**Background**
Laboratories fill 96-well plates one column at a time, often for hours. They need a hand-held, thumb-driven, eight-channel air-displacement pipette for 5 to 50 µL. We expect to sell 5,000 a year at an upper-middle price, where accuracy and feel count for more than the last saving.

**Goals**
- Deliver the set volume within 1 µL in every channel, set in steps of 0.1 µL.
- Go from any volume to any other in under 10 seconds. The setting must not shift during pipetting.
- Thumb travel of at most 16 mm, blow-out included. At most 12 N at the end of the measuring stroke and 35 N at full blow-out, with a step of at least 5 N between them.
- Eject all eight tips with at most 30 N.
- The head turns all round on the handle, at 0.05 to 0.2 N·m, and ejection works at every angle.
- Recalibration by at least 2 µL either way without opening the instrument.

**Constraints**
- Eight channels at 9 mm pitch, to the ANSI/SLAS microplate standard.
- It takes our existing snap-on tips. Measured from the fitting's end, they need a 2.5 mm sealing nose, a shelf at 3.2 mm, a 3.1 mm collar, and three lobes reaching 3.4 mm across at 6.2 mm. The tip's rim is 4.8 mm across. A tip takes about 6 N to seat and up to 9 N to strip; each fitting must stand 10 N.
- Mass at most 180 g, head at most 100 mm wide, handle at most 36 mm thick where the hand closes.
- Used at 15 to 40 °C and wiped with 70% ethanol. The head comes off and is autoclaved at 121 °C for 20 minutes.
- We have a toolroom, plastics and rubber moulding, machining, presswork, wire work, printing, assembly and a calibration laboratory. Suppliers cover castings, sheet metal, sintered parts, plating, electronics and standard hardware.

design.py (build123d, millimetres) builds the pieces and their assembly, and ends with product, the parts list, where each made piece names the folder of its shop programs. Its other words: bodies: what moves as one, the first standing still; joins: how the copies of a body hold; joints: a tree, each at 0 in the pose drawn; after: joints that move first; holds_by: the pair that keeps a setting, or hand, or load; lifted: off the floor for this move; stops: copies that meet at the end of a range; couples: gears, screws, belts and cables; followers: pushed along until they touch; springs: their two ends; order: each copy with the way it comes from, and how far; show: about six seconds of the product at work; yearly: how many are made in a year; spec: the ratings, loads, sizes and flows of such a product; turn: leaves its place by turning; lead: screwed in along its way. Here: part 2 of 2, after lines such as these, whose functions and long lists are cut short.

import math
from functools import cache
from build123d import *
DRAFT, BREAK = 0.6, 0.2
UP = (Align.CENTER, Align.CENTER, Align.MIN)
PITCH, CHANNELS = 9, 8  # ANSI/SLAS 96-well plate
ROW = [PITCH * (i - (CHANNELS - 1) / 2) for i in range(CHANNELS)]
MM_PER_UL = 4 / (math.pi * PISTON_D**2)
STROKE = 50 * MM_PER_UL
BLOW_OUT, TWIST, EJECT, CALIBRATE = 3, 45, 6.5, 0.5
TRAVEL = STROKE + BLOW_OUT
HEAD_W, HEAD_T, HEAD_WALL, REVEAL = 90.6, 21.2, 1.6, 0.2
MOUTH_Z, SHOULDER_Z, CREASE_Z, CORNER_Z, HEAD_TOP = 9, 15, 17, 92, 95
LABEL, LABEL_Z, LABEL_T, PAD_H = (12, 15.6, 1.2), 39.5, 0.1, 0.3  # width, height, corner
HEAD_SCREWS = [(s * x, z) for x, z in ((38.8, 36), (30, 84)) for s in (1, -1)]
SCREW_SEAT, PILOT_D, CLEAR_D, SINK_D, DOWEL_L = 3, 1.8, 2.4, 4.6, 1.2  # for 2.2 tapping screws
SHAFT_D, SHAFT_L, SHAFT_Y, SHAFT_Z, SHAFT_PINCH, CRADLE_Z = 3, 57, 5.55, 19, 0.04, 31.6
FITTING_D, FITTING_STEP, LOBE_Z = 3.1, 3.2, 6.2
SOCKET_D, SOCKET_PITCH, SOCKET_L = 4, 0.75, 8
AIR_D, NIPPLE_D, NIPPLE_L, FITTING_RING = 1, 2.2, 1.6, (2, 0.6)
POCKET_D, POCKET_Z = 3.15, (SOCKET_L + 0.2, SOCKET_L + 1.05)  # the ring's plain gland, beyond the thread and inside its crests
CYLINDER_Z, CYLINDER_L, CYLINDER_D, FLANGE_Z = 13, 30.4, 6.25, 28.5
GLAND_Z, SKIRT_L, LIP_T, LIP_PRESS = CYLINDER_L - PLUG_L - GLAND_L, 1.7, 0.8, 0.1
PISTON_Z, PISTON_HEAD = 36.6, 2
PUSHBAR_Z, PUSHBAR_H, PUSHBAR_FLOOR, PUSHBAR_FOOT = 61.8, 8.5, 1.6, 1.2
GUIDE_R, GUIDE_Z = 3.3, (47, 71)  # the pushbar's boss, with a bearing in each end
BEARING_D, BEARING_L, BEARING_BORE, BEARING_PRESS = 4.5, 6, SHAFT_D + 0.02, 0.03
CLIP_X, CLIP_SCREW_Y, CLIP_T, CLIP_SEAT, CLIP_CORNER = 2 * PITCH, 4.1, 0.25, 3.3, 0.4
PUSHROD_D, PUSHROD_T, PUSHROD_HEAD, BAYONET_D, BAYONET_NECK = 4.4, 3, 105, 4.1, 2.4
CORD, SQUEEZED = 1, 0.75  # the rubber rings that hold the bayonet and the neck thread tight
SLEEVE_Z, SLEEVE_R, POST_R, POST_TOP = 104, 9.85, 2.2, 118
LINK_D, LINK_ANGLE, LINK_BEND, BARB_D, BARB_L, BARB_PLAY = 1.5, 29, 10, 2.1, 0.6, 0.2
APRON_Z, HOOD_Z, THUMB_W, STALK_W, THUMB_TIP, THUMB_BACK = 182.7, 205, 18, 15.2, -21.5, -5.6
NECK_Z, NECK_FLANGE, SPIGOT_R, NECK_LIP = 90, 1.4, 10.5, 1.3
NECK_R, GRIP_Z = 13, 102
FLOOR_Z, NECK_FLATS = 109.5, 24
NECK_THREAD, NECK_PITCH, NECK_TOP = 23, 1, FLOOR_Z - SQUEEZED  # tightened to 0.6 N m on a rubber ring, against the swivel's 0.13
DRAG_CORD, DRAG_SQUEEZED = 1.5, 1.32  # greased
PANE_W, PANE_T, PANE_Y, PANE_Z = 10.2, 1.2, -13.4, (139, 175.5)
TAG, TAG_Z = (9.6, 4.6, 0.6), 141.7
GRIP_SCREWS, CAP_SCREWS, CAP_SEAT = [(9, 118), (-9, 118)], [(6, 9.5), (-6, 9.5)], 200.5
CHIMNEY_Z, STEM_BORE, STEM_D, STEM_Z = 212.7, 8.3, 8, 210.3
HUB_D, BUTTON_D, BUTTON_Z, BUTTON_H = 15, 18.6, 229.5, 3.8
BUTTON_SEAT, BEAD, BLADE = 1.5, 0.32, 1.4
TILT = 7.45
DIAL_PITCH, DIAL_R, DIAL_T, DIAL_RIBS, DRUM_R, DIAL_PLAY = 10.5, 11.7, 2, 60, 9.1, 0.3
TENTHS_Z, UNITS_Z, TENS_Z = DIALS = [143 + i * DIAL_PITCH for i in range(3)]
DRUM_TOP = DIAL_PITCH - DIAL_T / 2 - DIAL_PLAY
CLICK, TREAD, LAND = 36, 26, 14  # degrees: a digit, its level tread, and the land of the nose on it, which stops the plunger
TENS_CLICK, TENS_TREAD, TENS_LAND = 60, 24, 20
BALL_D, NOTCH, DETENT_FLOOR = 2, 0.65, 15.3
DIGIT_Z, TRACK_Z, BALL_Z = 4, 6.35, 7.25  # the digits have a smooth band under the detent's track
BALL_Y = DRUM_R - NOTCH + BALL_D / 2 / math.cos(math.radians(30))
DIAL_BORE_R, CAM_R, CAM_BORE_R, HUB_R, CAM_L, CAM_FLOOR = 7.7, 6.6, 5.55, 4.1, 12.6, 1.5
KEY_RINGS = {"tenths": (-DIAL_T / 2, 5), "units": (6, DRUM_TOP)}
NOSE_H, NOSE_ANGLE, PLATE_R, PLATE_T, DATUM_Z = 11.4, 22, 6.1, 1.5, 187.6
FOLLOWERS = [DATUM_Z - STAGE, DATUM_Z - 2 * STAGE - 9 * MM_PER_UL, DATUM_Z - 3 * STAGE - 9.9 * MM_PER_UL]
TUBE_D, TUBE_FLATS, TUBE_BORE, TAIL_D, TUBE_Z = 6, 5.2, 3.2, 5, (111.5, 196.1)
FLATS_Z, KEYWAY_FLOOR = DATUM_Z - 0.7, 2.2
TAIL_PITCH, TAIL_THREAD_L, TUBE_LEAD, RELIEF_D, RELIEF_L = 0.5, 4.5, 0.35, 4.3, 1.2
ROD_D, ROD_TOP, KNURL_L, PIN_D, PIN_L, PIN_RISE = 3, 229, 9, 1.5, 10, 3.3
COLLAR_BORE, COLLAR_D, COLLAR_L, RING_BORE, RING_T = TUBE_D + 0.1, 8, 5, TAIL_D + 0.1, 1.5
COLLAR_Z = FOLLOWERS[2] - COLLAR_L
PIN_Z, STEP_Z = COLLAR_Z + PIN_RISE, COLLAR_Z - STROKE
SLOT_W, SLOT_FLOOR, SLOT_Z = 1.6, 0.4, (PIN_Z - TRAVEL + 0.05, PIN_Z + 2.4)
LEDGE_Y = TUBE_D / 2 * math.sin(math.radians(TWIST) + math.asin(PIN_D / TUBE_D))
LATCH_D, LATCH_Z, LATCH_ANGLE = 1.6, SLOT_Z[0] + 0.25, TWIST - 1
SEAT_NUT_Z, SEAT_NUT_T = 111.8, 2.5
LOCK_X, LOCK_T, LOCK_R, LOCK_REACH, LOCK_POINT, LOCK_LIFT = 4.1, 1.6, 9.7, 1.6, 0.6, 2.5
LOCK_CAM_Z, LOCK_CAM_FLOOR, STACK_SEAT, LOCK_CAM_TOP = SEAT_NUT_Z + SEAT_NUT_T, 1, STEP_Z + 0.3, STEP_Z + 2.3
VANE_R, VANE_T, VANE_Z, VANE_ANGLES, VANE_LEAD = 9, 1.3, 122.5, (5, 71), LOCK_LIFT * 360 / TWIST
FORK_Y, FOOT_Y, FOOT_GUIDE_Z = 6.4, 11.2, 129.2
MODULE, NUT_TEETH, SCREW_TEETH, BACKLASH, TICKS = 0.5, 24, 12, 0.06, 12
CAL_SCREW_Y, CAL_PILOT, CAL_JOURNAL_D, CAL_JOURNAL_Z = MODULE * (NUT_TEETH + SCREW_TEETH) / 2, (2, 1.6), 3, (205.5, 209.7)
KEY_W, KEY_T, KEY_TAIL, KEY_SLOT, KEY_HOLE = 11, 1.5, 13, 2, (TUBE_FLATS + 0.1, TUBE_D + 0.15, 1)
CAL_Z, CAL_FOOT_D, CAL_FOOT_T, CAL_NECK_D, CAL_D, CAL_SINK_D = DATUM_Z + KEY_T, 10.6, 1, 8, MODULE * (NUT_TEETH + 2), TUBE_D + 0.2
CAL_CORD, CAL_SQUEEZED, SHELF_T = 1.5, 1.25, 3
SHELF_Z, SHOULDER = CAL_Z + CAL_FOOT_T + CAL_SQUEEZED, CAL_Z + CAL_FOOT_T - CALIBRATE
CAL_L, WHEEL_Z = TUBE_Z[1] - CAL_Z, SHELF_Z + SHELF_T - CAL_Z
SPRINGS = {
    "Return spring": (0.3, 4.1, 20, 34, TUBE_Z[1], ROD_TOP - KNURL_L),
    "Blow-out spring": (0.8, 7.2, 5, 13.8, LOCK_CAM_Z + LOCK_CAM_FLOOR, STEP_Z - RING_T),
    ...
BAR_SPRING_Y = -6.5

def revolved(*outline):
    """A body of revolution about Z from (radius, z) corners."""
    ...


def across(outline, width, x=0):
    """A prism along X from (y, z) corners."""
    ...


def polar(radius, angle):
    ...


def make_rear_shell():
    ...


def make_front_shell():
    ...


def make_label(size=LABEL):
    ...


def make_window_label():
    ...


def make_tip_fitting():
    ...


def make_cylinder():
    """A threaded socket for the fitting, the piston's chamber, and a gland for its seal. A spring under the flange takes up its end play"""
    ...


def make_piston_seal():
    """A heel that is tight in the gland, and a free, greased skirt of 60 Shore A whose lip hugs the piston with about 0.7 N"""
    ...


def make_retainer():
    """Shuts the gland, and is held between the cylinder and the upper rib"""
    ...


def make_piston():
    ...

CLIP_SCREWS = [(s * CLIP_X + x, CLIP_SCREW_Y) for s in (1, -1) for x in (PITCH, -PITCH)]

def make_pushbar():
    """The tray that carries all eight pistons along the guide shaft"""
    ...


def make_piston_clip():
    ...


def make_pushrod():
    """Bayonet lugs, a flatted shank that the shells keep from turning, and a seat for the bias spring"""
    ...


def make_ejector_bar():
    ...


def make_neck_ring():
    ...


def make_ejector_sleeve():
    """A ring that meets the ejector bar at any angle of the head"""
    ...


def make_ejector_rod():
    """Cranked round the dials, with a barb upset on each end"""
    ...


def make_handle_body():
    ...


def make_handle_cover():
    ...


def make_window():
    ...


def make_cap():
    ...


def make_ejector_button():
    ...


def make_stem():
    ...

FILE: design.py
def make_plunger_button():
    r, hub, seat = BUTTON_D / 2, HUB_D / 2 + 0.02, BUTTON_SEAT
    with BuildPart() as part:
        with BuildSketch(Plane.XZ) as section:
            with BuildLine():
                Polyline((0, BUTTON_H), (0, 2.2), (hub - 1.2, seat), (hub + BEAD, seat), (hub + BEAD, seat - 0.97), (hub, seat - 1.12), (hub, -0.6), (r, -0.2), (r, 2.2))
                TangentArc((0, BUTTON_H), (r, 2.2), tangent=(1, 0))
            make_face()
            fillet(section.vertices().group_by(Axis.X)[-1], 0.9)
        revolve(axis=Axis.Z)
        with Locations((0, 0, seat - 1)):  # the blade that carries the twist
            Box(HUB_D + 1, BLADE, 1.7, align=UP)
    return part.part


# ---------------------------------------------------------------- volume setting, greased with PTFE grease
def staircase(digits, click, tread, rise):
    """Level treads under z = 0, the highest digit on +X, joined by ramps and ended by a stop post."""
    last, post_half = (digits - 1) * click, (360 - (digits - 1) * click - NOSE_ANGLE) / 2
    stations = [(k * click + side * tread / 2, k * rise, 0) for k in range(digits) for side in (-1, 1)]
    stations[0], stations[-1] = (-NOSE_ANGLE / 2, 0, 0), (last + NOSE_ANGLE / 2, (digits - 1) * rise, 0)
    stop = [(last + NOSE_ANGLE / 2 + post_half * k, (digits - 1) * rise + 1, lean) for k, lean in enumerate((0, 0, -DRAFT))]
    with BuildPart() as body:
        for run in (stations, stop):
            loft([Plane.XZ.rotated((0, 0, angle)) * Rot(lean, 0, 0) * Face(Wire.make_polygon([(3, 0.5), (8, 0.5), (8, -drop), (3, -drop)])) for angle, drop, lean in run], ruled=True)
        add(revolved((HUB_R + 0.12, 1), (CAM_BORE_R + 0.4, 1), (CAM_BORE_R + 0.4, -12), (HUB_R + 0.25, -12)), mode=Mode.INTERSECT)
    return body.part


def cup(length):
    """A cam's body under z = 0: a floor that runs on the frame tube, and a wall."""
    return revolved((TUBE_D / 2 + 0.08, 0), (CAM_R - 0.06, 0), (CAM_R + 0.06, -length), (CAM_BORE_R + 0.06, -length), (CAM_BORE_R - 0.06, -CAM_FLOOR), (TUBE_D / 2 + 0.08, -CAM_FLOOR))


def make_cam(microlitres):
    with BuildPart() as part:
        add(cup(CAM_L))
        with Locations(Pos(0, 0, -CAM_FLOOR) * Rot(0, 0, -9 * CLICK)):
            add(staircase(10, CLICK, TREAD, microlitres * MM_PER_UL))
        with BuildSketch(Plane.XY.offset(-CAM_L)):  # keys that slide in the dial
            with PolarLocations(DIAL_BORE_R - 1.05, 2):
                Rectangle(1.6, 1.6)
        extrude(amount=CAM_L, taper=0.5)
    return part.part


def make_units_cam():
    return make_cam(1)


def make_tenths_cam():
    return make_cam(0.1)


def make_follower(plate=PLATE_R, land=LAND):
    """It hands its tread's height on to the next cam. One of its two keys lies right under the nose, so that a ramp doesn't wedge it"""
    top, outer = PLATE_T + NOSE_H, CAM_BORE_R - 0.15
    with BuildPart() as part:
        add(revolved((0, 0), (plate, 0), (plate, PLATE_T), (HUB_R + 0.05, PLATE_T), (HUB_R - 0.06, top - 0.8), (0, top - 0.8)))
        for z, angle, reach in ((PLATE_T, NOSE_ANGLE + 2.4, outer), (top - 0.4, NOSE_ANGLE - 0.6, outer - 0.1), (top, land, outer - 0.1)):  # the nose
            with BuildSketch(Plane.XY.offset(z)):
                Polygon(*[polar(r, side * angle / 2) for r, side in ((3.5, -1), (reach, -1), (reach, 1), (3.5, 1))], align=None)
        loft(ruled=True)
        with BuildSketch(Plane.XY.offset(top)):
            Circle(TUBE_D / 2 + 0.06)
            with PolarLocations(KEYWAY_FLOOR + 1.1, 2):
                Rectangle(2, SLOT_W - 0.12, mode=Mode.SUBTRACT)
        extrude(amount=-top, taper=-0.5, mode=Mode.SUBTRACT)
    return part.part


def make_tens_follower():
    """Of acetal, for the steep ramps (34 degrees); its plate enters the tens dial"""
    return make_follower(CAM_BORE_R - 0.1, TENS_LAND)


def wheel(click, top):
    """A dial's ribbed rim and digit drum, with a detent notch above each digit and a hole for the lock."""
    half, count = DIAL_T / 2, 360 // click
    with BuildPart() as body:
        with BuildSketch():
            Polygon(*[polar(DIAL_R - 0.4 * (k % 2), k * 180 / DIAL_RIBS) for k in range(2 * DIAL_RIBS)], align=None)
        extrude(amount=half, both=True)
        with BuildPart():
            add(revolved((0, half), (DRUM_R + 0.04, half), (DRUM_R - 0.06, top), (0, top)))
            with BuildSketch(Plane.XY.offset(TRACK_Z) * Rot(0, -0.7, 0), mode=Mode.PRIVATE) as vee:
                Polygon((0, 0), polar(2, -60), polar(2, 60), align=None)
            notch = extrude(vee.sketch, amount=top, mode=Mode.PRIVATE)
            with PolarLocations(DRUM_R - NOTCH, count, 90):
                add(notch, mode=Mode.SUBTRACT)
        with BuildSketch(Plane.XY.offset(-half)):
            with PolarLocations(0, count):
                with Locations((LOCK_X, math.sqrt(LOCK_R**2 - LOCK_X**2))):
                    Rectangle(LOCK_T + 0.3, 1.5)
        extrude(amount=DIAL_T, mode=Mode.SUBTRACT)
    return body.part


def make_dial(key_from, key_to):
    """A dial whose bore narrows between two heights to a ring with keyways for its cam."""
    bore, ring, half = DIAL_BORE_R, CAM_R + 0.15, DIAL_T / 2
    with BuildPart() as part:
        add(wheel(CLICK, DRUM_TOP))
        add(revolved((0, -half), (ring + 0.1, -half), (ring, DRUM_TOP), (0, DRUM_TOP)), mode=Mode.SUBTRACT)
        for near, far in ((key_from, -half), (key_to, DRUM_TOP)):
            if near != far:
                add(revolved((0, near), (bore, near), (bore + 0.08, far), (0, far)), mode=Mode.SUBTRACT)
        with BuildSketch(Plane.XY.offset(key_from)):
            Rectangle(2 * bore - 0.14, 1.9)
        extrude(amount=key_to - key_from, taper=DRAFT, mode=Mode.SUBTRACT)
    return part.part


def make_tenths_dial():
    return make_dial(*KEY_RINGS["tenths"])


def make_units_dial():
    return make_dial(*KEY_RINGS["units"])


def make_tens_dial():
    top, ceiling = DATUM_Z - TENS_Z, FOLLOWERS[0] + 0.3 - TENS_Z
    with BuildPart() as part:
        add(wheel(TENS_CLICK, ceiling + 1.3))
        add(revolved((0, -2), (DIAL_BORE_R + 0.12, -2), (DIAL_BORE_R, ceiling), (CAM_BORE_R + 0.3, ceiling), (CAM_BORE_R + 0.3, top), (0, top)), mode=Mode.SUBTRACT)
        with Locations((0, 0, top)):
            add(cup(top - ceiling))
        with Locations((0, 0, top - CAM_FLOOR)):
            add(staircase(6, TENS_CLICK, TENS_TREAD, 10 * MM_PER_UL))
    return part.part


def vane_z(angle):
    """The height of the vane's underside, with the dials locked."""
    return VANE_Z + VANE_LEAD * (angle - VANE_ANGLES[0]) / 360


def helical(inner, outer, low, high):
    """A rectangular section carried along the lock cam's helix; heights count from the vane's underside."""
    start, end = VANE_ANGLES
    with BuildPart() as body:
        with BuildSketch(Plane.XZ):
            Polygon((inner, low), (outer, low), (outer, high), (inner, high), align=None)
        sweep(path=Edge.make_helix(VANE_LEAD, vane_z(end) - VANE_Z, outer), is_frenet=True)
    return body.part.moved(Pos(0, 0, VANE_Z) * Rot(0, 0, start))


def make_lock_cam():
    """A sleeve that the blow-out spring holds down on the seat nut. The cross pin enters its slots below the first stop"""
    low, floor, band, top = LOCK_CAM_Z, LOCK_CAM_Z + LOCK_CAM_FLOOR, VANE_Z - 0.3, LOCK_CAM_TOP
    bore, tail, slot, foot = COLLAR_D / 2 + 0.12, RING_BORE / 2 + 0.05, PIN_D / 2 + 0.1, SLOT_Z[0] - 1
    with BuildPart() as part:
        add(revolved((tail, low), (4.55, low), (4.62, 119), (5.05, band - 1), (PLATE_R - 0.05, band), (PLATE_R, STACK_SEAT), (5.33, STACK_SEAT), (5.3, top),
                     (bore + 0.08, top), (bore, band), (3.75, 119.3), (3.7, floor), (tail, floor)))
        add(helical(PLATE_R - 0.5, VANE_R, 0, VANE_T))
        half = [(slot, foot), (slot + 0.02, top - 1), (slot + 0.7, top)]
        add(across(half + [(-y, z) for y, z in half[::-1]], PIN_L + 0.8), mode=Mode.SUBTRACT)
    return part.part


def make_dial_lock():
    """A fork on the lock cam's vane, and a pointed pin under each dial. A dial that is off its digit bars its pin, and with it the plunger's twist back"""
    pin, near, far = math.sqrt(LOCK_R**2 - LOCK_X**2), LOCK_X - LOCK_T / 2, LOCK_X + LOCK_T / 2
    throat, rims, reach = math.sqrt(VANE_R**2 - near**2) + 0.15, [z - DIAL_T / 2 for z in DIALS], LOCK_REACH - LOCK_POINT
    under, over = vane_z(math.degrees(math.atan2(FORK_Y, far))) - 0.05, vane_z(math.degrees(math.acos(near / VANE_R))) + VANE_T + 0.05
    fork = [(FOOT_Y, under - 1.6), (FORK_Y, under - 1.6), (FORK_Y, under), (throat, under), (throat, over), (FORK_Y, over), (FORK_Y, 132.5), (11.6, 137.5)]
    teeth = [p for z in rims for p in ((11.6, z - 2.6), (pin - 0.6, z - 2.6), (pin - 0.6, z + reach), (pin + 0.6, z + reach), (pin + 0.6, z - 0.8), (11.6, z - 0.8))]
    with BuildPart() as part:
        add(across([*fork, *teeth[:-1], (13.5, rims[-1] - 0.8), (13.5, 137), (FOOT_Y, 133.5)], LOCK_T, LOCK_X))
        for z in rims:
            with BuildSketch(Plane((LOCK_X, pin, z + reach))):
                Rectangle(LOCK_T, 1.2)
            extrude(amount=LOCK_POINT, taper=36)
        with Locations((0, 0, rims[0] + DIAL_T + 1)):
            Cylinder(DRUM_R + 0.2, 3 * DIAL_PITCH, align=UP, mode=Mode.SUBTRACT)
    return part.part


def key_outline():
    """Corners (x, y, radius) of the key plate, whose forked tail straddles a rib of the body."""
    half = [(KEY_W / 2, -KEY_W / 2, 4), (KEY_W / 2, KEY_TAIL, 1), (KEY_SLOT / 2, KEY_TAIL, 1), (KEY_SLOT / 2, KEY_TAIL - 4.5, 0.6)]
    return half + [(-x, y, r) for x, y, r in half[::-1]]


def make_key_plate():
    """Keeps the frame tube from turning, and is the thrust face of the cam stack"""
    with BuildPart() as part:
        with BuildSketch() as plate:
            Polygon(*[corner[:2] for corner in key_outline()], align=None)
            for x, y, radius in key_outline():
                fillet(plate.vertices().sort_by_distance((x, y))[0], radius)
            RectangleRounded(*KEY_HOLE, mode=Mode.SUBTRACT)
        extrude(amount=KEY_T)
    return part.part


def gear(teeth):
    """Involute teeth, 20 degrees, the first on +X."""
    pitch, angle = MODULE * teeth / 2, math.radians(20)
    radii = (pitch - 1.25 * MODULE, pitch, pitch + MODULE)
    rolls = [math.acos(min(pitch * math.cos(angle) / r, 1)) for r in radii]
    halves = [math.degrees((math.pi * MODULE / 2 - BACKLASH) / (2 * pitch) + math.tan(angle) - angle - math.tan(roll) + roll) for roll in rolls]
    with BuildSketch() as tooth:
        with BuildLine():
            left, right = (ThreePointArc(*[polar(r, side * half) for r, half in zip(radii, halves)]) for side in (1, -1))
            Line(left @ 1, right @ 1)
            Polyline(left @ 0, (radii[0] - 1, 0), right @ 0)
        make_face()
    with BuildSketch() as outline:
        Circle(radii[0])
        with PolarLocations(0, teeth):
            add(tooth.sketch)
    return outline.sketch


def make_calibration_nut():
    """A spool in the shelf, with a toothed wheel. It carries the frame tube, and with it the lower stop"""
    sink, foot, neck = CAL_SINK_D / 2, CAL_FOOT_D / 2, CAL_NECK_D / 2
    with BuildPart() as part:
        add(revolved((sink, 0), (foot, 0), (foot, CAL_FOOT_T), (neck, CAL_FOOT_T), (neck, WHEEL_Z), (0, WHEEL_Z), (0, CAL_FOOT_T), (sink, CAL_FOOT_T)))
        extrude(gear(NUT_TEETH).moved(Pos(0, 0, WHEEL_Z)), amount=CAL_L - WHEEL_Z)
        Hole(TAIL_D / 2)
    return part.part


def make_calibration_screw():
    """A pinion on the shelf, whose slotted end shows in the cap"""
    (pilot, depth), journal, (seat, top) = CAL_PILOT, CAL_JOURNAL_D / 2, (z - SHELF_Z - SHELF_T for z in CAL_JOURNAL_Z)
    with BuildPart() as part:
        add(revolved((0, -depth), (pilot / 2, -depth), (pilot / 2, 0), (2.1, 0), (2, seat - 0.2), (journal + 0.02, seat - 0.2), (journal - 0.02, top), (0, top)))
        extrude(gear(SCREW_TEETH).moved(Rot(0, 0, 180 / SCREW_TEETH)), amount=CAL_L - WHEEL_Z + 0.2)
        with Locations((0, 0, top)):
            Box(CAL_JOURNAL_D + 1, 0.6, 2, mode=Mode.SUBTRACT)
    return part.part


def make_frame_tube():
    """Guides the rod inside, and the cams and followers outside"""
    low, high = TUBE_Z
    bore, tail, relief, r = TUBE_BORE / 2, TAIL_D / 2, RELIEF_D / 2, TUBE_D / 2
    with BuildPart() as part:
        add(revolved((bore, low), (tail - TUBE_LEAD, low), (tail, low + TUBE_LEAD), (tail, STEP_Z), (r, STEP_Z), (r, SHOULDER), (relief, SHOULDER),
                     (relief, SHOULDER + RELIEF_L), (tail, SHOULDER + RELIEF_L), (tail, high - TUBE_LEAD), (tail - TUBE_LEAD, high), (bore, high)))
        for side in (1, -1):  # a flat for the key plate, the followers' keyway, and the cross pin's slot, which turns aside under a ledge at its lower end
            with Locations((side * (TUBE_FLATS / 2 + 1), 0, FLATS_Z)):
                Box(2, TUBE_D, high - FLATS_Z, align=UP, mode=Mode.SUBTRACT)
            with Locations((side * (KEYWAY_FLOOR + 1), 0, PIN_Z)):
                Box(2, SLOT_W, high, align=UP, mode=Mode.SUBTRACT)
            with BuildSketch(Plane((side * SLOT_FLOOR, 0, 0), (0, side, 0), (side, 0, 0))):
                with Locations((0, sum(SLOT_Z) / 2)):
                    SlotCenterToCenter(SLOT_Z[1] - SLOT_Z[0], SLOT_W, rotation=90)
                with Locations(((LEDGE_Y - SLOT_W / 2) / 2, SLOT_Z[0])):
                    SlotCenterToCenter(LEDGE_Y - SLOT_W / 2, SLOT_W)
            extrude(amount=r, mode=Mode.SUBTRACT)
        with Locations(Plane.YZ.rotated((0, 0, LATCH_ANGLE)) * Pos(0, LATCH_Z)):  # the notch in the ledge, which the springs lift the pin into
            Hole(LATCH_D / 2, TUBE_D)
    return part.part


def make_plunger_rod():
    r, length = ROD_D / 2, ROD_TOP - TUBE_Z[0]
    with BuildPart() as part:
        Cylinder(r, length, align=UP)
        chamfer(part.edges().filter_by(GeomType.CIRCLE), BREAK)
        with Locations(Plane.YZ * Pos(0, PIN_Z - TUBE_Z[0])):
            Hole(PIN_D / 2, ROD_D)
    return part.part


def bush(bore, outside, length, lead=0):
    with BuildPart() as part:
        Cylinder(outside / 2, length, align=UP)
        if lead:
            chamfer(part.edges().sort_by(Axis.Z)[-1], lead)
        Hole(bore / 2, 2 * length)
    return part.part


def make_collar():
    with BuildPart() as part:
        add(bush(COLLAR_BORE, COLLAR_D, COLLAR_L, BREAK))
        with Locations(Plane.YZ * Pos(0, PIN_RISE)):
            Hole(PIN_D / 2, COLLAR_D)
    return part.part


def make_stop_ring():
    """The first stop: nothing but the tube's step places it"""
    return bush(RING_BORE, COLLAR_D, RING_T, BREAK)


def make_bearing():
    """Knurled outside, where it is pressed into the pushbar's boss"""
    return bush(BEARING_BORE, BEARING_D + BEARING_PRESS, BEARING_L, BREAK)


def make_spring(name):
    wire, outside, _, _, low, high = SPRINGS[name]
    return bush(outside - 2 * wire, outside, high - low)


# ---------------------------------------------------------------- standard parts
def tapping_screw(length):
    return revolved((0, -length), (0.2, -length), (1.1, 1.76 - length), (1.1, 0), (2.1, 0), (2.1, 1.06), (1.4, 1.83), (0, 1.83))


def o_ring(bore, cord):
    return Torus((bore + cord) / 2, cord / 2)


def thin_nut(d, flats):
    with BuildPart() as part:
        with BuildSketch():
            RegularPolygon(flats / 2, 6, major_radius=False)
            Circle(d / 2, mode=Mode.SUBTRACT)
        extrude(amount=d / 2)
    return part.part


POSE = Pos(0, 0, HEAD_T / 2 * math.cos(math.radians(TILT)) - CREASE_Z * math.sin(math.radians(TILT))) * Rot(TILT - 90, 0, 0)
BACKWARD, FORWARD = Rot(-90, 0, 0), Rot(90, 0, 0)


def at(z=0, x=0, y=0):
    return POSE * Pos(x, y, z)


if __name__ == "__main__":
    fitting, cylinder, retainer, piston, clip, follower, rod = (make() for make in (make_tip_fitting, make_cylinder, make_retainer, make_piston, make_piston_clip, make_follower, make_ejector_rod))
    seal, fitting_seal, bearing = make_piston_seal(), o_ring(*FITTING_RING), make_bearing()
    ball, detent, cylinder_spring = Sphere(BALL_D / 2), make_spring("Detent spring"), make_spring("Cylinder spring")
    long_screw, short_screw = tapping_screw(9.5), tapping_screw(4.5)
    assembly = Compound(children=[
        POSE * make_handle_body(),  # Handle body-1
        POSE * make_handle_cover(),  # Handle cover-1
        POSE * make_window(),  # Window-1
        at(TAG_Z, y=PANE_Y - PANE_T) * FORWARD * make_window_label(),  # Window label-1
        POSE * make_cap(),  # Cap-1
        POSE * make_frame_tube(),  # Frame tube-1
        at(DATUM_Z) * make_key_plate(),  # Key plate-1
        at(CAL_Z) * make_calibration_nut(),  # Calibration nut-1
        at(SHELF_Z - CAL_SQUEEZED / 2) * o_ring(CAL_NECK_D, CAL_CORD),  # Calibration ring-1
        at(SHELF_Z + SHELF_T, y=CAL_SCREW_Y) * make_calibration_screw(),  # Calibration screw-1
        at(SEAT_NUT_Z) * Rot(0, 0, 90) * thin_nut(TAIL_D, 8),  # Seat nut-1
        at(TENS_Z) * make_tens_dial(),  # Tens dial-1
        at(UNITS_Z) * make_units_dial(),  # Units dial-1
        at(TENTHS_Z) * make_tenths_dial(),  # Tenths dial-1
        at(FOLLOWERS[0]) * make_units_cam(),  # Units cam-1
        at(FOLLOWERS[1]) * make_tenths_cam(),  # Tenths cam-1
        at(FOLLOWERS[0]) * make_tens_follower(),  # Tens follower-1
        *[at(z) * follower for z in FOLLOWERS[1:]],  # Follower
        *[at(z + BALL_Z, y=BALL_Y) * ball for z in DIALS[::-1]],  # Detent ball
        *[at(z + BALL_Z, y=SPRINGS["Detent spring"][4]) * BACKWARD * detent for z in DIALS[::-1]],  # Detent spring
        POSE * make_dial_lock(),  # Dial lock-1
        POSE * make_lock_cam(),  # Lock cam-1
        at(STEP_Z - RING_T) * make_stop_ring(),  # Stop ring-1
        at(TUBE_Z[0]) * make_plunger_rod(),  # Plunger rod-1
        at(COLLAR_Z) * make_collar(),  # Collar-1
        at(PIN_Z, x=-PIN_L / 2) * Rot(0, 90, 0) * bush(0.9, PIN_D, PIN_L),  # Cross pin-1
        at(STEM_Z) * make_stem(),  # Stem-1
        at(BUTTON_Z) * make_plunger_button(),  # Plunger button-1
        at(SPRINGS["Return spring"][4]) * make_spring("Return spring"),  # Return spring-1
        at(SPRINGS["Blow-out spring"][4]) * make_spring("Blow-out spring"),  # Blow-out spring-1
        at(SPRINGS["Stack spring"][4]) * make_spring("Stack spring"),  # Stack spring-1
        POSE * make_ejector_button(),  # Ejector button-1
        *[POSE * Rot(0, 0, side * LINK_ANGLE - 90) * rod for side in (1, -1)],  # Ejector rod
        at(SLEEVE_Z) * make_ejector_sleeve(),  # Ejector sleeve-1
        at(SPRINGS["Sleeve spring"][4]) * make_spring("Sleeve spring"),  # Sleeve spring-1
        at(NECK_TOP + SQUEEZED / 2) * o_ring(20, CORD),  # Locking ring-1
        POSE * make_neck_ring(),  # Neck ring-1
        at(NECK_Z + NECK_FLANGE + DRAG_SQUEEZED / 2) * o_ring(2 * SPIGOT_R, DRAG_CORD),  # Drag ring-1
        POSE * make_rear_shell(),  # Rear shell-1
        POSE * make_front_shell(),  # Front shell-1
        at(LABEL_Z, y=-HEAD_T / 2 - PAD_H) * FORWARD * make_label(),  # Label-1
        POSE * make_ejector_bar(),  # Ejector bar-1
        at(SPRINGS["Bar spring"][4], y=BAR_SPRING_Y) * make_spring("Bar spring"),  # Bar spring-1
        *[at(0, x) * fitting for x in ROW],  # Tip fitting
        *[at(CYLINDER_Z, x) * cylinder for x in ROW],  # Cylinder
        *[at(SPRINGS["Cylinder spring"][4], x) * cylinder_spring for x in ROW],  # Cylinder spring
        *[at(CYLINDER_Z + sum(POCKET_Z) / 2, x) * fitting_seal for x in ROW],  # Fitting seal
        *[at(CYLINDER_Z + GLAND_Z, x) * seal for x in ROW],  # Piston seal
        *[at(CYLINDER_Z + CYLINDER_L, x) * retainer for x in ROW],  # Retainer
        *[at(PISTON_Z, x) * piston for x in ROW],  # Piston
        at(PUSHBAR_Z) * make_pushbar(),  # Pushbar-1
        at(GUIDE_Z[1], y=SHAFT_Y) * Rot(180, 0, 0) * bearing,  # Bearing-1
        at(GUIDE_Z[0], y=SHAFT_Y) * bearing,  # Bearing-2
        at(SHAFT_Z, y=SHAFT_Y) * Cylinder(SHAFT_D / 2, SHAFT_L, align=UP),  # Guide shaft-1
        *[at(PUSHBAR_Z + CLIP_SEAT, side * CLIP_X) * clip for side in (1, -1)],  # Piston clip
        at(PUSHBAR_Z) * make_pushrod(),  # Pushrod-1
        at(PUSHBAR_Z + PUSHBAR_FLOOR + SQUEEZED / 2) * o_ring(BAYONET_NECK, CORD),  # Bayonet ring-1
        at(SPRINGS["Bias spring"][4]) * make_spring("Bias spring"),  # Bias spring-1
        *[at(z, x, SCREW_SEAT) * BACKWARD * long_screw for x, z in HEAD_SCREWS],  # Head screw
        *[at(z, x, SCREW_SEAT) * BACKWARD * long_screw for x, z in GRIP_SCREWS],  # Cover screw
        *[at(CAP_SEAT, x, y) * tapping_screw(6.5) for x, y in CAP_SCREWS],  # Cap screw
        *[at(PUSHBAR_Z + CLIP_SEAT + CLIP_T, x, y) * short_screw for x, y in CLIP_SCREWS],  # Clip screw
    ])


def point(z, x=0, y=0):
    return [round(v, 3) for v in at(z, x, y).position]


def way(z=0, x=0, y=0):
    return [round(v, 5) for v in at(z, x, y).position - POSE.position]


def copies(name, count=CHANNELS):
    return [f"{name}-{k + 1}" for k in range(count)]


def thread(male, d, pitch, start, end):
    return {"male": male, "d": d, "pitch": pitch, "from": [0, 0, start], "to": [0, 0, end]}


def slide(name, on, low, high, z, axis=None, **more):
    return {"name": name, "type": "slide", "on": on, "moves": name, "at": point(z), "axis": axis or TOP, "range": [low, high], **more}


def hinge(name, on, span, place, **more):
    return {"name": name, "type": "hinge", "on": on, "moves": name, "at": place, "axis": TOP, "range": span, **more}


def put(names, side, travel, **more):
    return {"put": [names] if isinstance(names, str) else names, "from": side, "travel": travel, **more}


def spring(name, lower, upper, y=0):
    return {"copy": f"{name}-1", "from": [lower, point(SPRINGS[name][4], y=y)], "to": [upper, point(SPRINGS[name][5], y=y)]}


def act(name, joint, start, end, touch, by, curve, source="worked"):
    return {"act": name, "joint": joint, "from": start, "to": end, "grip": touch[0], "at": touch[1], "hold": "Handle body-1", "by": by, "curve": curve, "source": source}


TOP, BOTTOM, FRONT, BACK = way(1), way(-1), way(y=-1), way(y=1)
WHITE, BLACK, AMBER, STEEL, GOLD = "#e9edf0 plastic", "#19191b plastic", "#c98f35 plastic", "stainless steel", "#c9a24b plastic"
UNLOCKED = {"plunger.slide": -TRAVEL, "plunger.turn": TWIST}
DIAL_NAMES = ("tens", "units", "tenths")
FOLLOWER_COPIES, CAL_TURN = ("Tens follower-1", "Follower-1", "Follower-2"), 360 * CALIBRATE / TAIL_PITCH
DIAL_RANGES = ([-5 * TENS_CLICK, 0], [0, 9 * CLICK], [0, 9 * CLICK])
THUMB_ON_PLUNGER = ("Plunger button-1", point(BUTTON_Z + BUTTON_H))
FINGERS_ON_PLUNGER, TWIST_DRAG = ("Plunger button-1", point(BUTTON_Z + 1, BUTTON_D / 2)), [["Lock cam-1", "Seat nut-1"], ["Lock cam-1", "Dial lock-1"], "thrust friction"]
STROKE_DRAG = ["Return spring-1", "Bias spring-1", *map(list, zip(copies("Piston seal"), copies("Piston")))]
PLUNGER_CURVE = [[0, 6.4], [-STROKE, 9.1], [-STROKE - 0.1, 18.7], [-TRAVEL, 27.4]]  # mm, N
THREADS = {
    "Tip fitting": [thread(True, SOCKET_D, SOCKET_PITCH, CYLINDER_Z, CYLINDER_Z + SOCKET_L)],
    "Cylinder": [thread(False, SOCKET_D, SOCKET_PITCH, 0, POCKET_Z[0])],
    "Neck ring": [thread(True, NECK_THREAD, NECK_PITCH, GRIP_Z, NECK_TOP)],
    "Handle body": [thread(False, NECK_THREAD, NECK_PITCH, GRIP_Z, FLOOR_Z)],
    "Calibration nut": [thread(False, TAIL_D, TAIL_PITCH, CAL_FOOT_T, CAL_L)],
    "Frame tube": [thread(True, TAIL_D, TAIL_PITCH, SHOULDER + RELIEF_L, TUBE_Z[1]), thread(True, TAIL_D, TAIL_PITCH, TUBE_Z[0], TUBE_Z[0] + TAIL_THREAD_L)],
}
MADE = {
    "Handle body": ("PP", WHITE), "Handle cover": ("PP", WHITE), "Window": ("PC", "clear"), "Window label": ("PET", "#d8c68f plastic"), "Cap": ("PP", BLACK),
    "Frame tube": ("stainless steel 303", STEEL), "Key plate": ("stainless steel 304", STEEL), "Calibration nut": ("brass C360", "brass"), "Calibration screw": ("PPS-GF40", BLACK),
    "Tens dial": ("PPS-GF40", BLACK), "Units dial": ("PC", BLACK), "Tenths dial": ("PC", BLACK),
    "Units cam": ("PPS-GF40", "#6b5a45 plastic"), "Tenths cam": ("PPS-GF40", "#6b5a45 plastic"), "Follower": ("PPS-GF40", "#a08c6e plastic"), "Dial lock": ("PPS-GF40", BLACK),
    "Tens follower": ("acetal (POM)", WHITE), "Lock cam": ("acetal (POM)", WHITE), "Piston seal": ("rubber FKM", "black rubber"),
    "Stop ring": ("stainless steel 303", STEEL), "Plunger rod": ("stainless steel 316L", STEEL), "Collar": ("stainless steel 303", STEEL), "Stem": ("PP", BLACK),
    "Plunger button": ("PP", "#e6cd7f plastic"), "Ejector button": ("PP", BLACK), "Ejector rod": ("stainless spring steel 301", STEEL), "Ejector sleeve": ("acetal (POM)", BLACK),
    "Neck ring": ("PPS-GF40", BLACK), "Rear shell": ("PP-GF30", WHITE), "Front shell": ("PP-GF30", WHITE), "Label": ("PP", GOLD), "Ejector bar": ("PP-GF30", "#d5d9e2 plastic"),
    "Tip fitting": ("PEEK", "#2b2b2d plastic"), "Cylinder": ("PEI", AMBER), "Retainer": ("PP", WHITE), "Piston": ("stainless steel 316", STEEL), "Pushbar": ("PEI", AMBER),
    "Bearing": ("brass C360", "brass"), "Piston clip": ("stainless spring steel 301", STEEL), "Pushrod": ("PPS-GF40", BLACK),
    **{name: ("stainless steel 304", STEEL) for name in SPRINGS},
}
BOUGHT = {
    "Seat nut": "ISO4035 M5x0.5",  # a fine-pitch thin nut with that standard's outside sizes
    "Detent ball": "BALL 2", "Cross pin": "stainless spring pin ISO 8752 1.5 x 10", "Guide shaft": "ground stainless shaft 3 h6 x 57",
    "Drag ring": "ORING 21x1.5", "Locking ring": "ORING 20x1", "Calibration ring": "ORING 8x1.5", "Fitting seal": "ORING 2x0.6",
    "Bayonet ring": "ORING 2.4x1",  # takes up the bayonet's end play, and seals nothing
    "Head screw": "TAPPING 2.2x9.5", "Cover screw": "TAPPING 2.2x9.5", "Cap screw": "TAPPING 2.2x6.5", "Clip screw": "TAPPING 2.2x4.5",
}
PIECES = {name: {"folder": name.lower().replace(" ", "_").replace("-", "_"), "material": material, "finish": finish, **({"threads": THREADS[name]} if name in THREADS else {})} for name, (material, finish) in MADE.items()}
PIECES |= {name: {"bought": size, **({"material": "rubber FKM"} if "ORING" in size else {"material": "stainless steel 304", "finish": STEEL})} for name, size in BOUGHT.items()}
PIECES["Piston clip"]["flexible"] = True

product = {
    "name": "Eight-channel manual pipette, 5 to 50 uL",
    "yearly": 5000,
    "pieces": PIECES,
    "bodies": {
        "handle": ["Handle body-1"],
        "calibration screw": ["Calibration screw-1"],
        "calibration": ["Calibration nut-1"],
        "frame": ["Frame tube-1", "Seat nut-1"],
        "plunger": ["Plunger rod-1", "Collar-1", "Cross pin-1", "Stem-1", "Plunger button-1"],
        "lower stop": ["Stop ring-1"],
        "lock cam": ["Lock cam-1"],
        "lock": ["Dial lock-1"],
        **{name: [f"{name.capitalize()} dial-1"] for name in DIAL_NAMES},
        **{f"{name} cam": [f"{name.capitalize()} cam-1"] for name in DIAL_NAMES[1:]},
        "tens follower": ["Tens follower-1"],
        "units follower": ["Follower-1"],
        "tenths follower": ["Follower-2", "Stack spring-1"],
        **{f"{name} detent": [f"Detent ball-{k + 1}"] for k, name in enumerate(DIAL_NAMES)},
        "ejector": ["Ejector button-1", *copies("Ejector rod", 2), "Ejector sleeve-1"],
        # each channel can sink 0.3 against its cylinder spring while a tip is stripped
        "head": ["Rear shell-1", "Front shell-1", "Label-1", "Guide shaft-1", *copies("Head screw", 4),
                 *[copy for name in ("Tip fitting", "Cylinder", "Cylinder spring", "Fitting seal", "Piston seal", "Retainer") for copy in copies(name)]],
        "pistons": ["Pushbar-1", *copies("Bearing", 2), "Pushrod-1", "Bayonet ring-1", *copies("Piston"), *copies("Piston clip", 2), *copies("Clip screw", 4)],
        "bar": ["Ejector bar-1"],
    },

    "joins": [
        ["Window label-1", "Window-1", "glue"], ["Label-1", "Front shell-1", "glue"],  # self-adhesive film, of a grade for polypropylene
        ["Window-1", "Handle cover-1", "snap"], *[[bearing, "Pushbar-1", "press"] for bearing in copies("Bearing", 2)],
        ["Cross pin-1", "Plunger rod-1", "press"], ["Cross pin-1", "Collar-1", "press"], ["Stem-1", "Plunger rod-1", "press"], ["Plunger button-1", "Stem-1", "snap"],
        *[[rod, other, "snap"] for rod in copies("Ejector rod", 2) for other in ("Ejector button-1", "Ejector sleeve-1")],
    ],
    "joints": [
        # the range is that at 50.0: the upper end follows the dials from 0.0 to 59.9, the lower end the calibration, and twisted it rises 0.35 into its notch
        {"name": "plunger", "type": "turn-slide", "on": "handle", "moves": "plunger", "at": point(PIN_Z), "axis": TOP, "range": {"slide": [-TRAVEL, 0], "turn": [0, TWIST]}, "after": {"plunger.slide": -TRAVEL}},
        hinge("calibration screw", "handle", [side * CAL_TURN * NUT_TEETH / SCREW_TEETH for side in (-1, 1)], point(SHELF_Z, y=CAL_SCREW_Y)),
        hinge("calibration", "handle", [-CAL_TURN, CAL_TURN], point(SHELF_Z), holds_by=["Calibration ring-1", "Calibration nut-1"]),
        slide("frame", "handle", -CALIBRATE, CALIBRATE, SHOULDER),
        slide("lower stop", "frame", -BLOW_OUT, 0, STEP_Z),
        hinge("lock cam", "frame", [0, TWIST], point(STEP_Z), holds_by=["Lock cam-1", "Seat nut-1"]),
        slide("lock", "frame", -LOCK_LIFT, 0, VANE_Z),
        *[hinge(name, "handle", span, point(z), after=UNLOCKED, holds_by=[f"Detent ball-{k + 1}", f"{name.capitalize()} dial-1"])
          for k, (name, z, span) in enumerate(zip(DIAL_NAMES, DIALS[::-1], DIAL_RANGES))],
        # all three followers slide in the frame tube's keyways; each is given on the one above, so that the steps add
        slide("tens follower", "handle", -STROKE, 0, FOLLOWERS[0]),
        slide("units cam", "units", -STROKE, 0, FOLLOWERS[0]),
        slide("units follower", "tens follower", 0, 9 * MM_PER_UL, FOLLOWERS[1]),
        slide("tenths cam", "tenths", -STROKE, 9 * MM_PER_UL, FOLLOWERS[1]),
        slide("tenths follower", "units follower", 0, 0.9 * MM_PER_UL, FOLLOWERS[2]),
        *[slide(f"{name} detent", "handle", 0, NOTCH, z + BALL_Z, BACK) for name, z in zip(DIAL_NAMES, DIALS[::-1])],
        slide("ejector", "handle", -EJECT, 0, SLEEVE_Z),
        {"name": "swivel", "type": "hinge", "on": "handle", "moves": "head", "at": point(HEAD_TOP), "axis": TOP, "holds_by": ["Drag ring-1", "Rear shell-1"], "lifted": True},
        slide("pistons", "head", -TRAVEL, 0, PUSHBAR_Z),
        slide("bar", "head", -EJECT, 0, MOUTH_Z),
    ],
    "couples": [
        {"follows": "calibration", "drive": "calibration screw", "ratio": -SCREW_TEETH / NUT_TEETH, "between": ["Calibration nut-1", "Calibration screw-1"]},
        {"follows": "frame", "drive": "calibration", "ratio": -TAIL_PITCH / 360, "between": ["Frame tube-1", "Calibration nut-1"]},
        # a dog clutch: the cross pin is in the lock cam's slots whenever the plunger is low enough to turn
        {"follows": "lock cam", "drive": "plunger.turn", "ratio": 1, "between": ["Lock cam-1", "Cross pin-1"]},
        {"follows": "lock", "drive": "lock cam", "ratio": -LOCK_LIFT / TWIST, "between": ["Dial lock-1", "Lock cam-1"]},
    ],
    "stops": [
        {"joint": "frame", "at": -CALIBRATE, "between": ["Frame tube-1", "Handle body-1"]},
        {"joint": "frame", "at": CALIBRATE, "between": ["Frame tube-1", "Calibration nut-1"]},
        {"joint": "plunger.slide", "at": 0, "between": ["Collar-1", "Follower-2"]},
        {"joint": "plunger.slide", "at": -TRAVEL, "between": ["Cross pin-1", "Frame tube-1"]},
        {"joint": "plunger.turn", "at": TWIST, "between": ["Cross pin-1", "Frame tube-1"]},
        {"joint": "ejector", "at": 0, "between": ["Ejector sleeve-1", "Handle body-1"]},
        {"joint": "ejector", "at": -EJECT, "between": ["Ejector sleeve-1", "Neck ring-1"]},
        *[{"joint": name, "at": end, "between": [cam, FOLLOWER_COPIES[k]]} for k, (name, cam) in enumerate(zip(DIAL_NAMES, ("Tens dial-1", "Units cam-1", "Tenths cam-1"))) for end in DIAL_RANGES[k]],
    ],
    "followers": [
        {"joint": "lower stop", "between": ["Stop ring-1", "Collar-1"], "toward": 1},
        {"joint": "tens follower", "between": ["Tens follower-1", "Tens dial-1"], "toward": 1},
        {"joint": "units cam", "between": ["Units cam-1", "Tens follower-1"], "toward": 1},
        {"joint": "units follower", "between": ["Follower-1", "Units cam-1"], "toward": 1},
        {"joint": "tenths cam", "between": ["Tenths cam-1", "Follower-1"], "toward": 1},
        {"joint": "tenths follower", "between": ["Follower-2", "Tenths cam-1"], "toward": 1},
        *[{"joint": f"{name} detent", "between": [f"Detent ball-{k + 1}", f"{name.capitalize()} dial-1"], "toward": -1} for k, name in enumerate(DIAL_NAMES)],
        {"joint": "pistons", "between": ["Pushrod-1", "Plunger rod-1"], "toward": 1},
        {"joint": "bar", "between": ["Ejector bar-1", "Ejector sleeve-1"], "toward": 1},
    ],
    "springs": [
        spring("Return spring", "frame", "plunger"), spring("Blow-out spring", "lock cam", "lower stop"), spring("Stack spring", "lock cam", "tenths follower"),
        spring("Bias spring", "head", "pistons"), spring("Sleeve spring", "handle", "ejector"), spring("Bar spring", "head", "bar", BAR_SPRING_Y),
        *[{"copy": f"Detent spring-{k + 1}", "from": [f"{name} detent", point(z + BALL_Z, y=SPRINGS["Detent spring"][4])], "to": ["handle", point(z + BALL_Z, y=DETENT_FLOOR)]}
          for k, (name, z) in enumerate(zip(DIAL_NAMES, DIALS[::-1]))],
    ],
    # screws, nuts, fittings and the neck ring are turned in, rubber rings stretched on and springs held together: only the straight move is given
    "order": [
        {"put": ["Handle body-1"]},
        put(copies("Detent spring", 3), FRONT, 35), put(copies("Detent ball", 3), FRONT, 30),
        {"group": "core", "steps": [
            {"put": ["Frame tube-1"]}, put("Plunger rod-1", TOP, 90), put("Collar-1", TOP, 95), put("Cross pin-1", way(x=1), 12),
            *[put(name, TOP, 90) for name in ("Follower-2", "Tenths cam-1", "Tenths dial-1", "Follower-1", "Units cam-1", "Units dial-1", "Tens follower-1", "Tens dial-1", "Key plate-1")],
            {"group": "spool", "steps": [{"put": ["Calibration nut-1"]}, put("Calibration ring-1", BOTTOM, 5)]}, put("@spool", TOP, 45),
            put("Stack spring-1", BOTTOM, 35), put("Stop ring-1", BOTTOM, 20), {"put": ["Dial lock-1"], "path": [way(-2), way(y=20)]},
            put("Blow-out spring-1", BOTTOM, 16), {"put": ["Lock cam-1"], "path": [way(-1.3), way(-20)], "lead": VANE_LEAD, "at": point(VANE_Z)}, put("Seat nut-1", BOTTOM, 5)]},
        put("@core", FRONT, 35), put("Calibration screw-1", TOP, 40),
        # the rods are snapped into the sleeve while the handle is open; their tops then stand in the cap's open notch, and the sleeve backs them as the button goes on
        put(copies("Ejector rod", 2), FRONT, 15), put("Ejector sleeve-1", BOTTOM, 20), put("Handle cover-1", FRONT, 20), put(copies("Cover screw", 2), BACK, 25),
        put("Cap-1", TOP, 50), put(copies("Cap screw", 2), TOP, 40), put("Ejector button-1", TOP, 50),
        put("Window-1", FRONT, 8), put("Window label-1", FRONT, 5), put("Locking ring-1", BOTTOM, 10),
        put("Return spring-1", TOP, 40), put("Stem-1", TOP, 25), put("Plunger button-1", TOP, 6),
        {"group": "head", "steps": [
            {"put": ["Rear shell-1"]},
            {"group": "drive", "steps": [
                {"put": ["Pushbar-1"]}, put("Bearing-1", TOP, 10), put("Bearing-2", BOTTOM, 10), put(copies("Piston"), TOP, 40), put(copies("Piston clip", 2), TOP, 12), put(copies("Clip screw", 4), TOP, 15),
                {"group": "pushrod", "steps": [{"put": ["Pushrod-1"]}, put("Bias spring-1", BOTTOM, 50), put("Bayonet ring-1", BOTTOM, 6)]},
                put("@pushrod", TOP, 16, turn={"at": point(PUSHBAR_Z), "axis": TOP, "angle": 90}),
                *[step for k in range(1, CHANNELS + 1) for step in (
                    {"group": f"channel {k}", "steps": [{"put": [f"Cylinder-{k}"]}, put(f"Cylinder spring-{k}", BOTTOM, 17), put(f"Fitting seal-{k}", BOTTOM, 10), put(f"Tip fitting-{k}", BOTTOM, 10),
                                                        put(f"Piston seal-{k}", TOP, 6), put(f"Retainer-{k}", TOP, 6)]},
                    put(f"@channel {k}", BOTTOM, 18))],
                put("Guide shaft-1", BOTTOM, 80), put("Ejector bar-1", BOTTOM, 110), put("Bar spring-1", BOTTOM, 3, path=[way(-4), way(y=-10)]),
                {"group": "neck", "steps": [{"put": ["Neck ring-1"]}, put("Drag ring-1", BOTTOM, 5), put("Sleeve spring-1", TOP, 20)]},
                put("@neck", TOP, 25)]},
            put("@drive", FRONT, 30), put("Front shell-1", FRONT, 25), put(copies("Head screw", 4), BACK, 20), put("Label-1", FRONT, 5)]},
        put("@head", BOTTOM, 15),
    ],
    "show": [
        {"move": {"plunger.slide": -STROKE}, "seconds": 0.7}, {"move": {"plunger.slide": 0}, "seconds": 0.7}, {"move": {"plunger.slide": -TRAVEL}, "seconds": 0.8},
        {"move": {"plunger.turn": TWIST}, "seconds": 0.3}, {"move": {"tens": -3 * TENS_CLICK, "units": 5 * CLICK, "tenths": 5 * CLICK}, "seconds": 1},
        {"move": {"tens": 0, "units": 0, "tenths": 0}, "seconds": 0.8}, {"move": {"plunger.turn": 0}, "seconds": 0.3}, {"move": {"plunger.slide": 0}, "seconds": 0.5},
        {"move": {"ejector": -EJECT}, "seconds": 0.5}, {"move": {"ejector": 0}, "seconds": 0.4},
    ],
    "spec": {
        "size": [HEAD_W, 232, None],
        "grams": 155,
        "mates": [["Tip fitting-1", "pitch 9"]],
        "wetted": ["Tip fitting-1", "Cylinder-1", "Piston-1", "Piston seal-1", "Fitting seal-1"],
        "meets": ["water", "ethanol", "autoclave"],  # only the head, unscrewed, is autoclaved
        "range_c": [4, 121],  # it is used at 15 to 40
        "work": [{"drive": "plunger.slide", "by": "finger", "out": "pistons", "travel": TRAVEL}],
        "loads": [{"joint": "plunger.slide", "newtons": 35}, {"joint": "ejector", "newtons": 30}, {"on": "Tip fitting-1", "newtons": 10, "way": TOP, "at": point(FITTING_STEP, ROW[0])}],
        "acts": [
            act("unlock: press the plunger home", "plunger.slide", 0, -TRAVEL, THUMB_ON_PLUNGER, [*STROKE_DRAG, "Blow-out spring-1"], PLUNGER_CURVE),
            act("unlock: twist the plunger", "plunger.turn", 0, TWIST, FINGERS_ON_PLUNGER, TWIST_DRAG, [[0, 20], [3, 15], [TWIST, 15]]),
            act("volume dial", "units", 0, CLICK, ("Units dial-1", point(UNITS_Z, DIAL_R)), ["Detent spring-2", ["Detent ball-2", "Units dial-1"]], [[0, 8], [2, 15], [4, 16], [8, 3], [28, 3], [33, -6], [CLICK, 0]]),
            act("tens dial, one digit down", "tens", 0, -TENS_CLICK, ("Tens dial-1", point(TENS_Z, DIAL_R)), ["Detent spring-1", "Stack spring-1", ["Detent ball-1", "Tens dial-1"], ["Tens follower-1", "Tens dial-1"]],
                [[0, 9], [-2, 15], [-6, 19], [-9, 11], [-38, 12], [-40, 5], [-53, 5], [-57, -4], [-TENS_CLICK, 0]]),
            act("lock: press and twist the plunger back", "plunger.turn", TWIST, 0, FINGERS_ON_PLUNGER, TWIST_DRAG, [[TWIST, 20], [TWIST - 3, 15], [0, 15]]),
            act("turn the head", "swivel", 0, 90, ("Front shell-1", point(60, 33, -HEAD_T / 2 + 0.3)), [[ring, half] for ring in ("Drag ring-1", "Neck ring-1") for half in ("Rear shell-1", "Front shell-1")],
                [[0, 3.8], [3, 3.2], [90, 3.2]]),
            {"act": "tip on", "mate": "the maker's snap-on 125 uL tips, eight in a rack", "from": 0, "to": 4, "grip": "Handle body-1", "at": point(150, 0, 16.9), "by": ["tip collars flexing over the lobes"],
             "curve": [[0, 0], [1.5, 10], [3, 40], [3.5, 18], [4, 45]], "source": "usual values, not measured"},
            act("plunger first stop", "plunger.slide", 0, -STROKE, THUMB_ON_PLUNGER, STROKE_DRAG, PLUNGER_CURVE[:2]),
            act("aspirate: let the plunger rise", "plunger.slide", -STROKE, 0, THUMB_ON_PLUNGER, STROKE_DRAG, [[-STROKE, -7.3], [0, -4.6]]),
            act("plunger blow-out", "plunger.slide", 0.5 - STROKE, -TRAVEL, THUMB_ON_PLUNGER, [*STROKE_DRAG, "Blow-out spring-1"], [[0.5 - STROKE, 8.9], *PLUNGER_CURVE[1:]]),
            act("tip eject", "ejector", 0, -EJECT, ("Ejector button-1", point(HOOD_Z + 5, 0, -14)), ["Sleeve spring-1", "Bar spring-1", "tip collars riding over the lobes, two at a time"],
                [[0, 3.6], [-1.2, 4.5], [-1.6, 17], [-2, 22], [-2.4, 23], [-2.8, 19], [-3.4, 6.5], [-EJECT, 9.3]], "springs worked; tips from usual values"),
        ],
    },
}
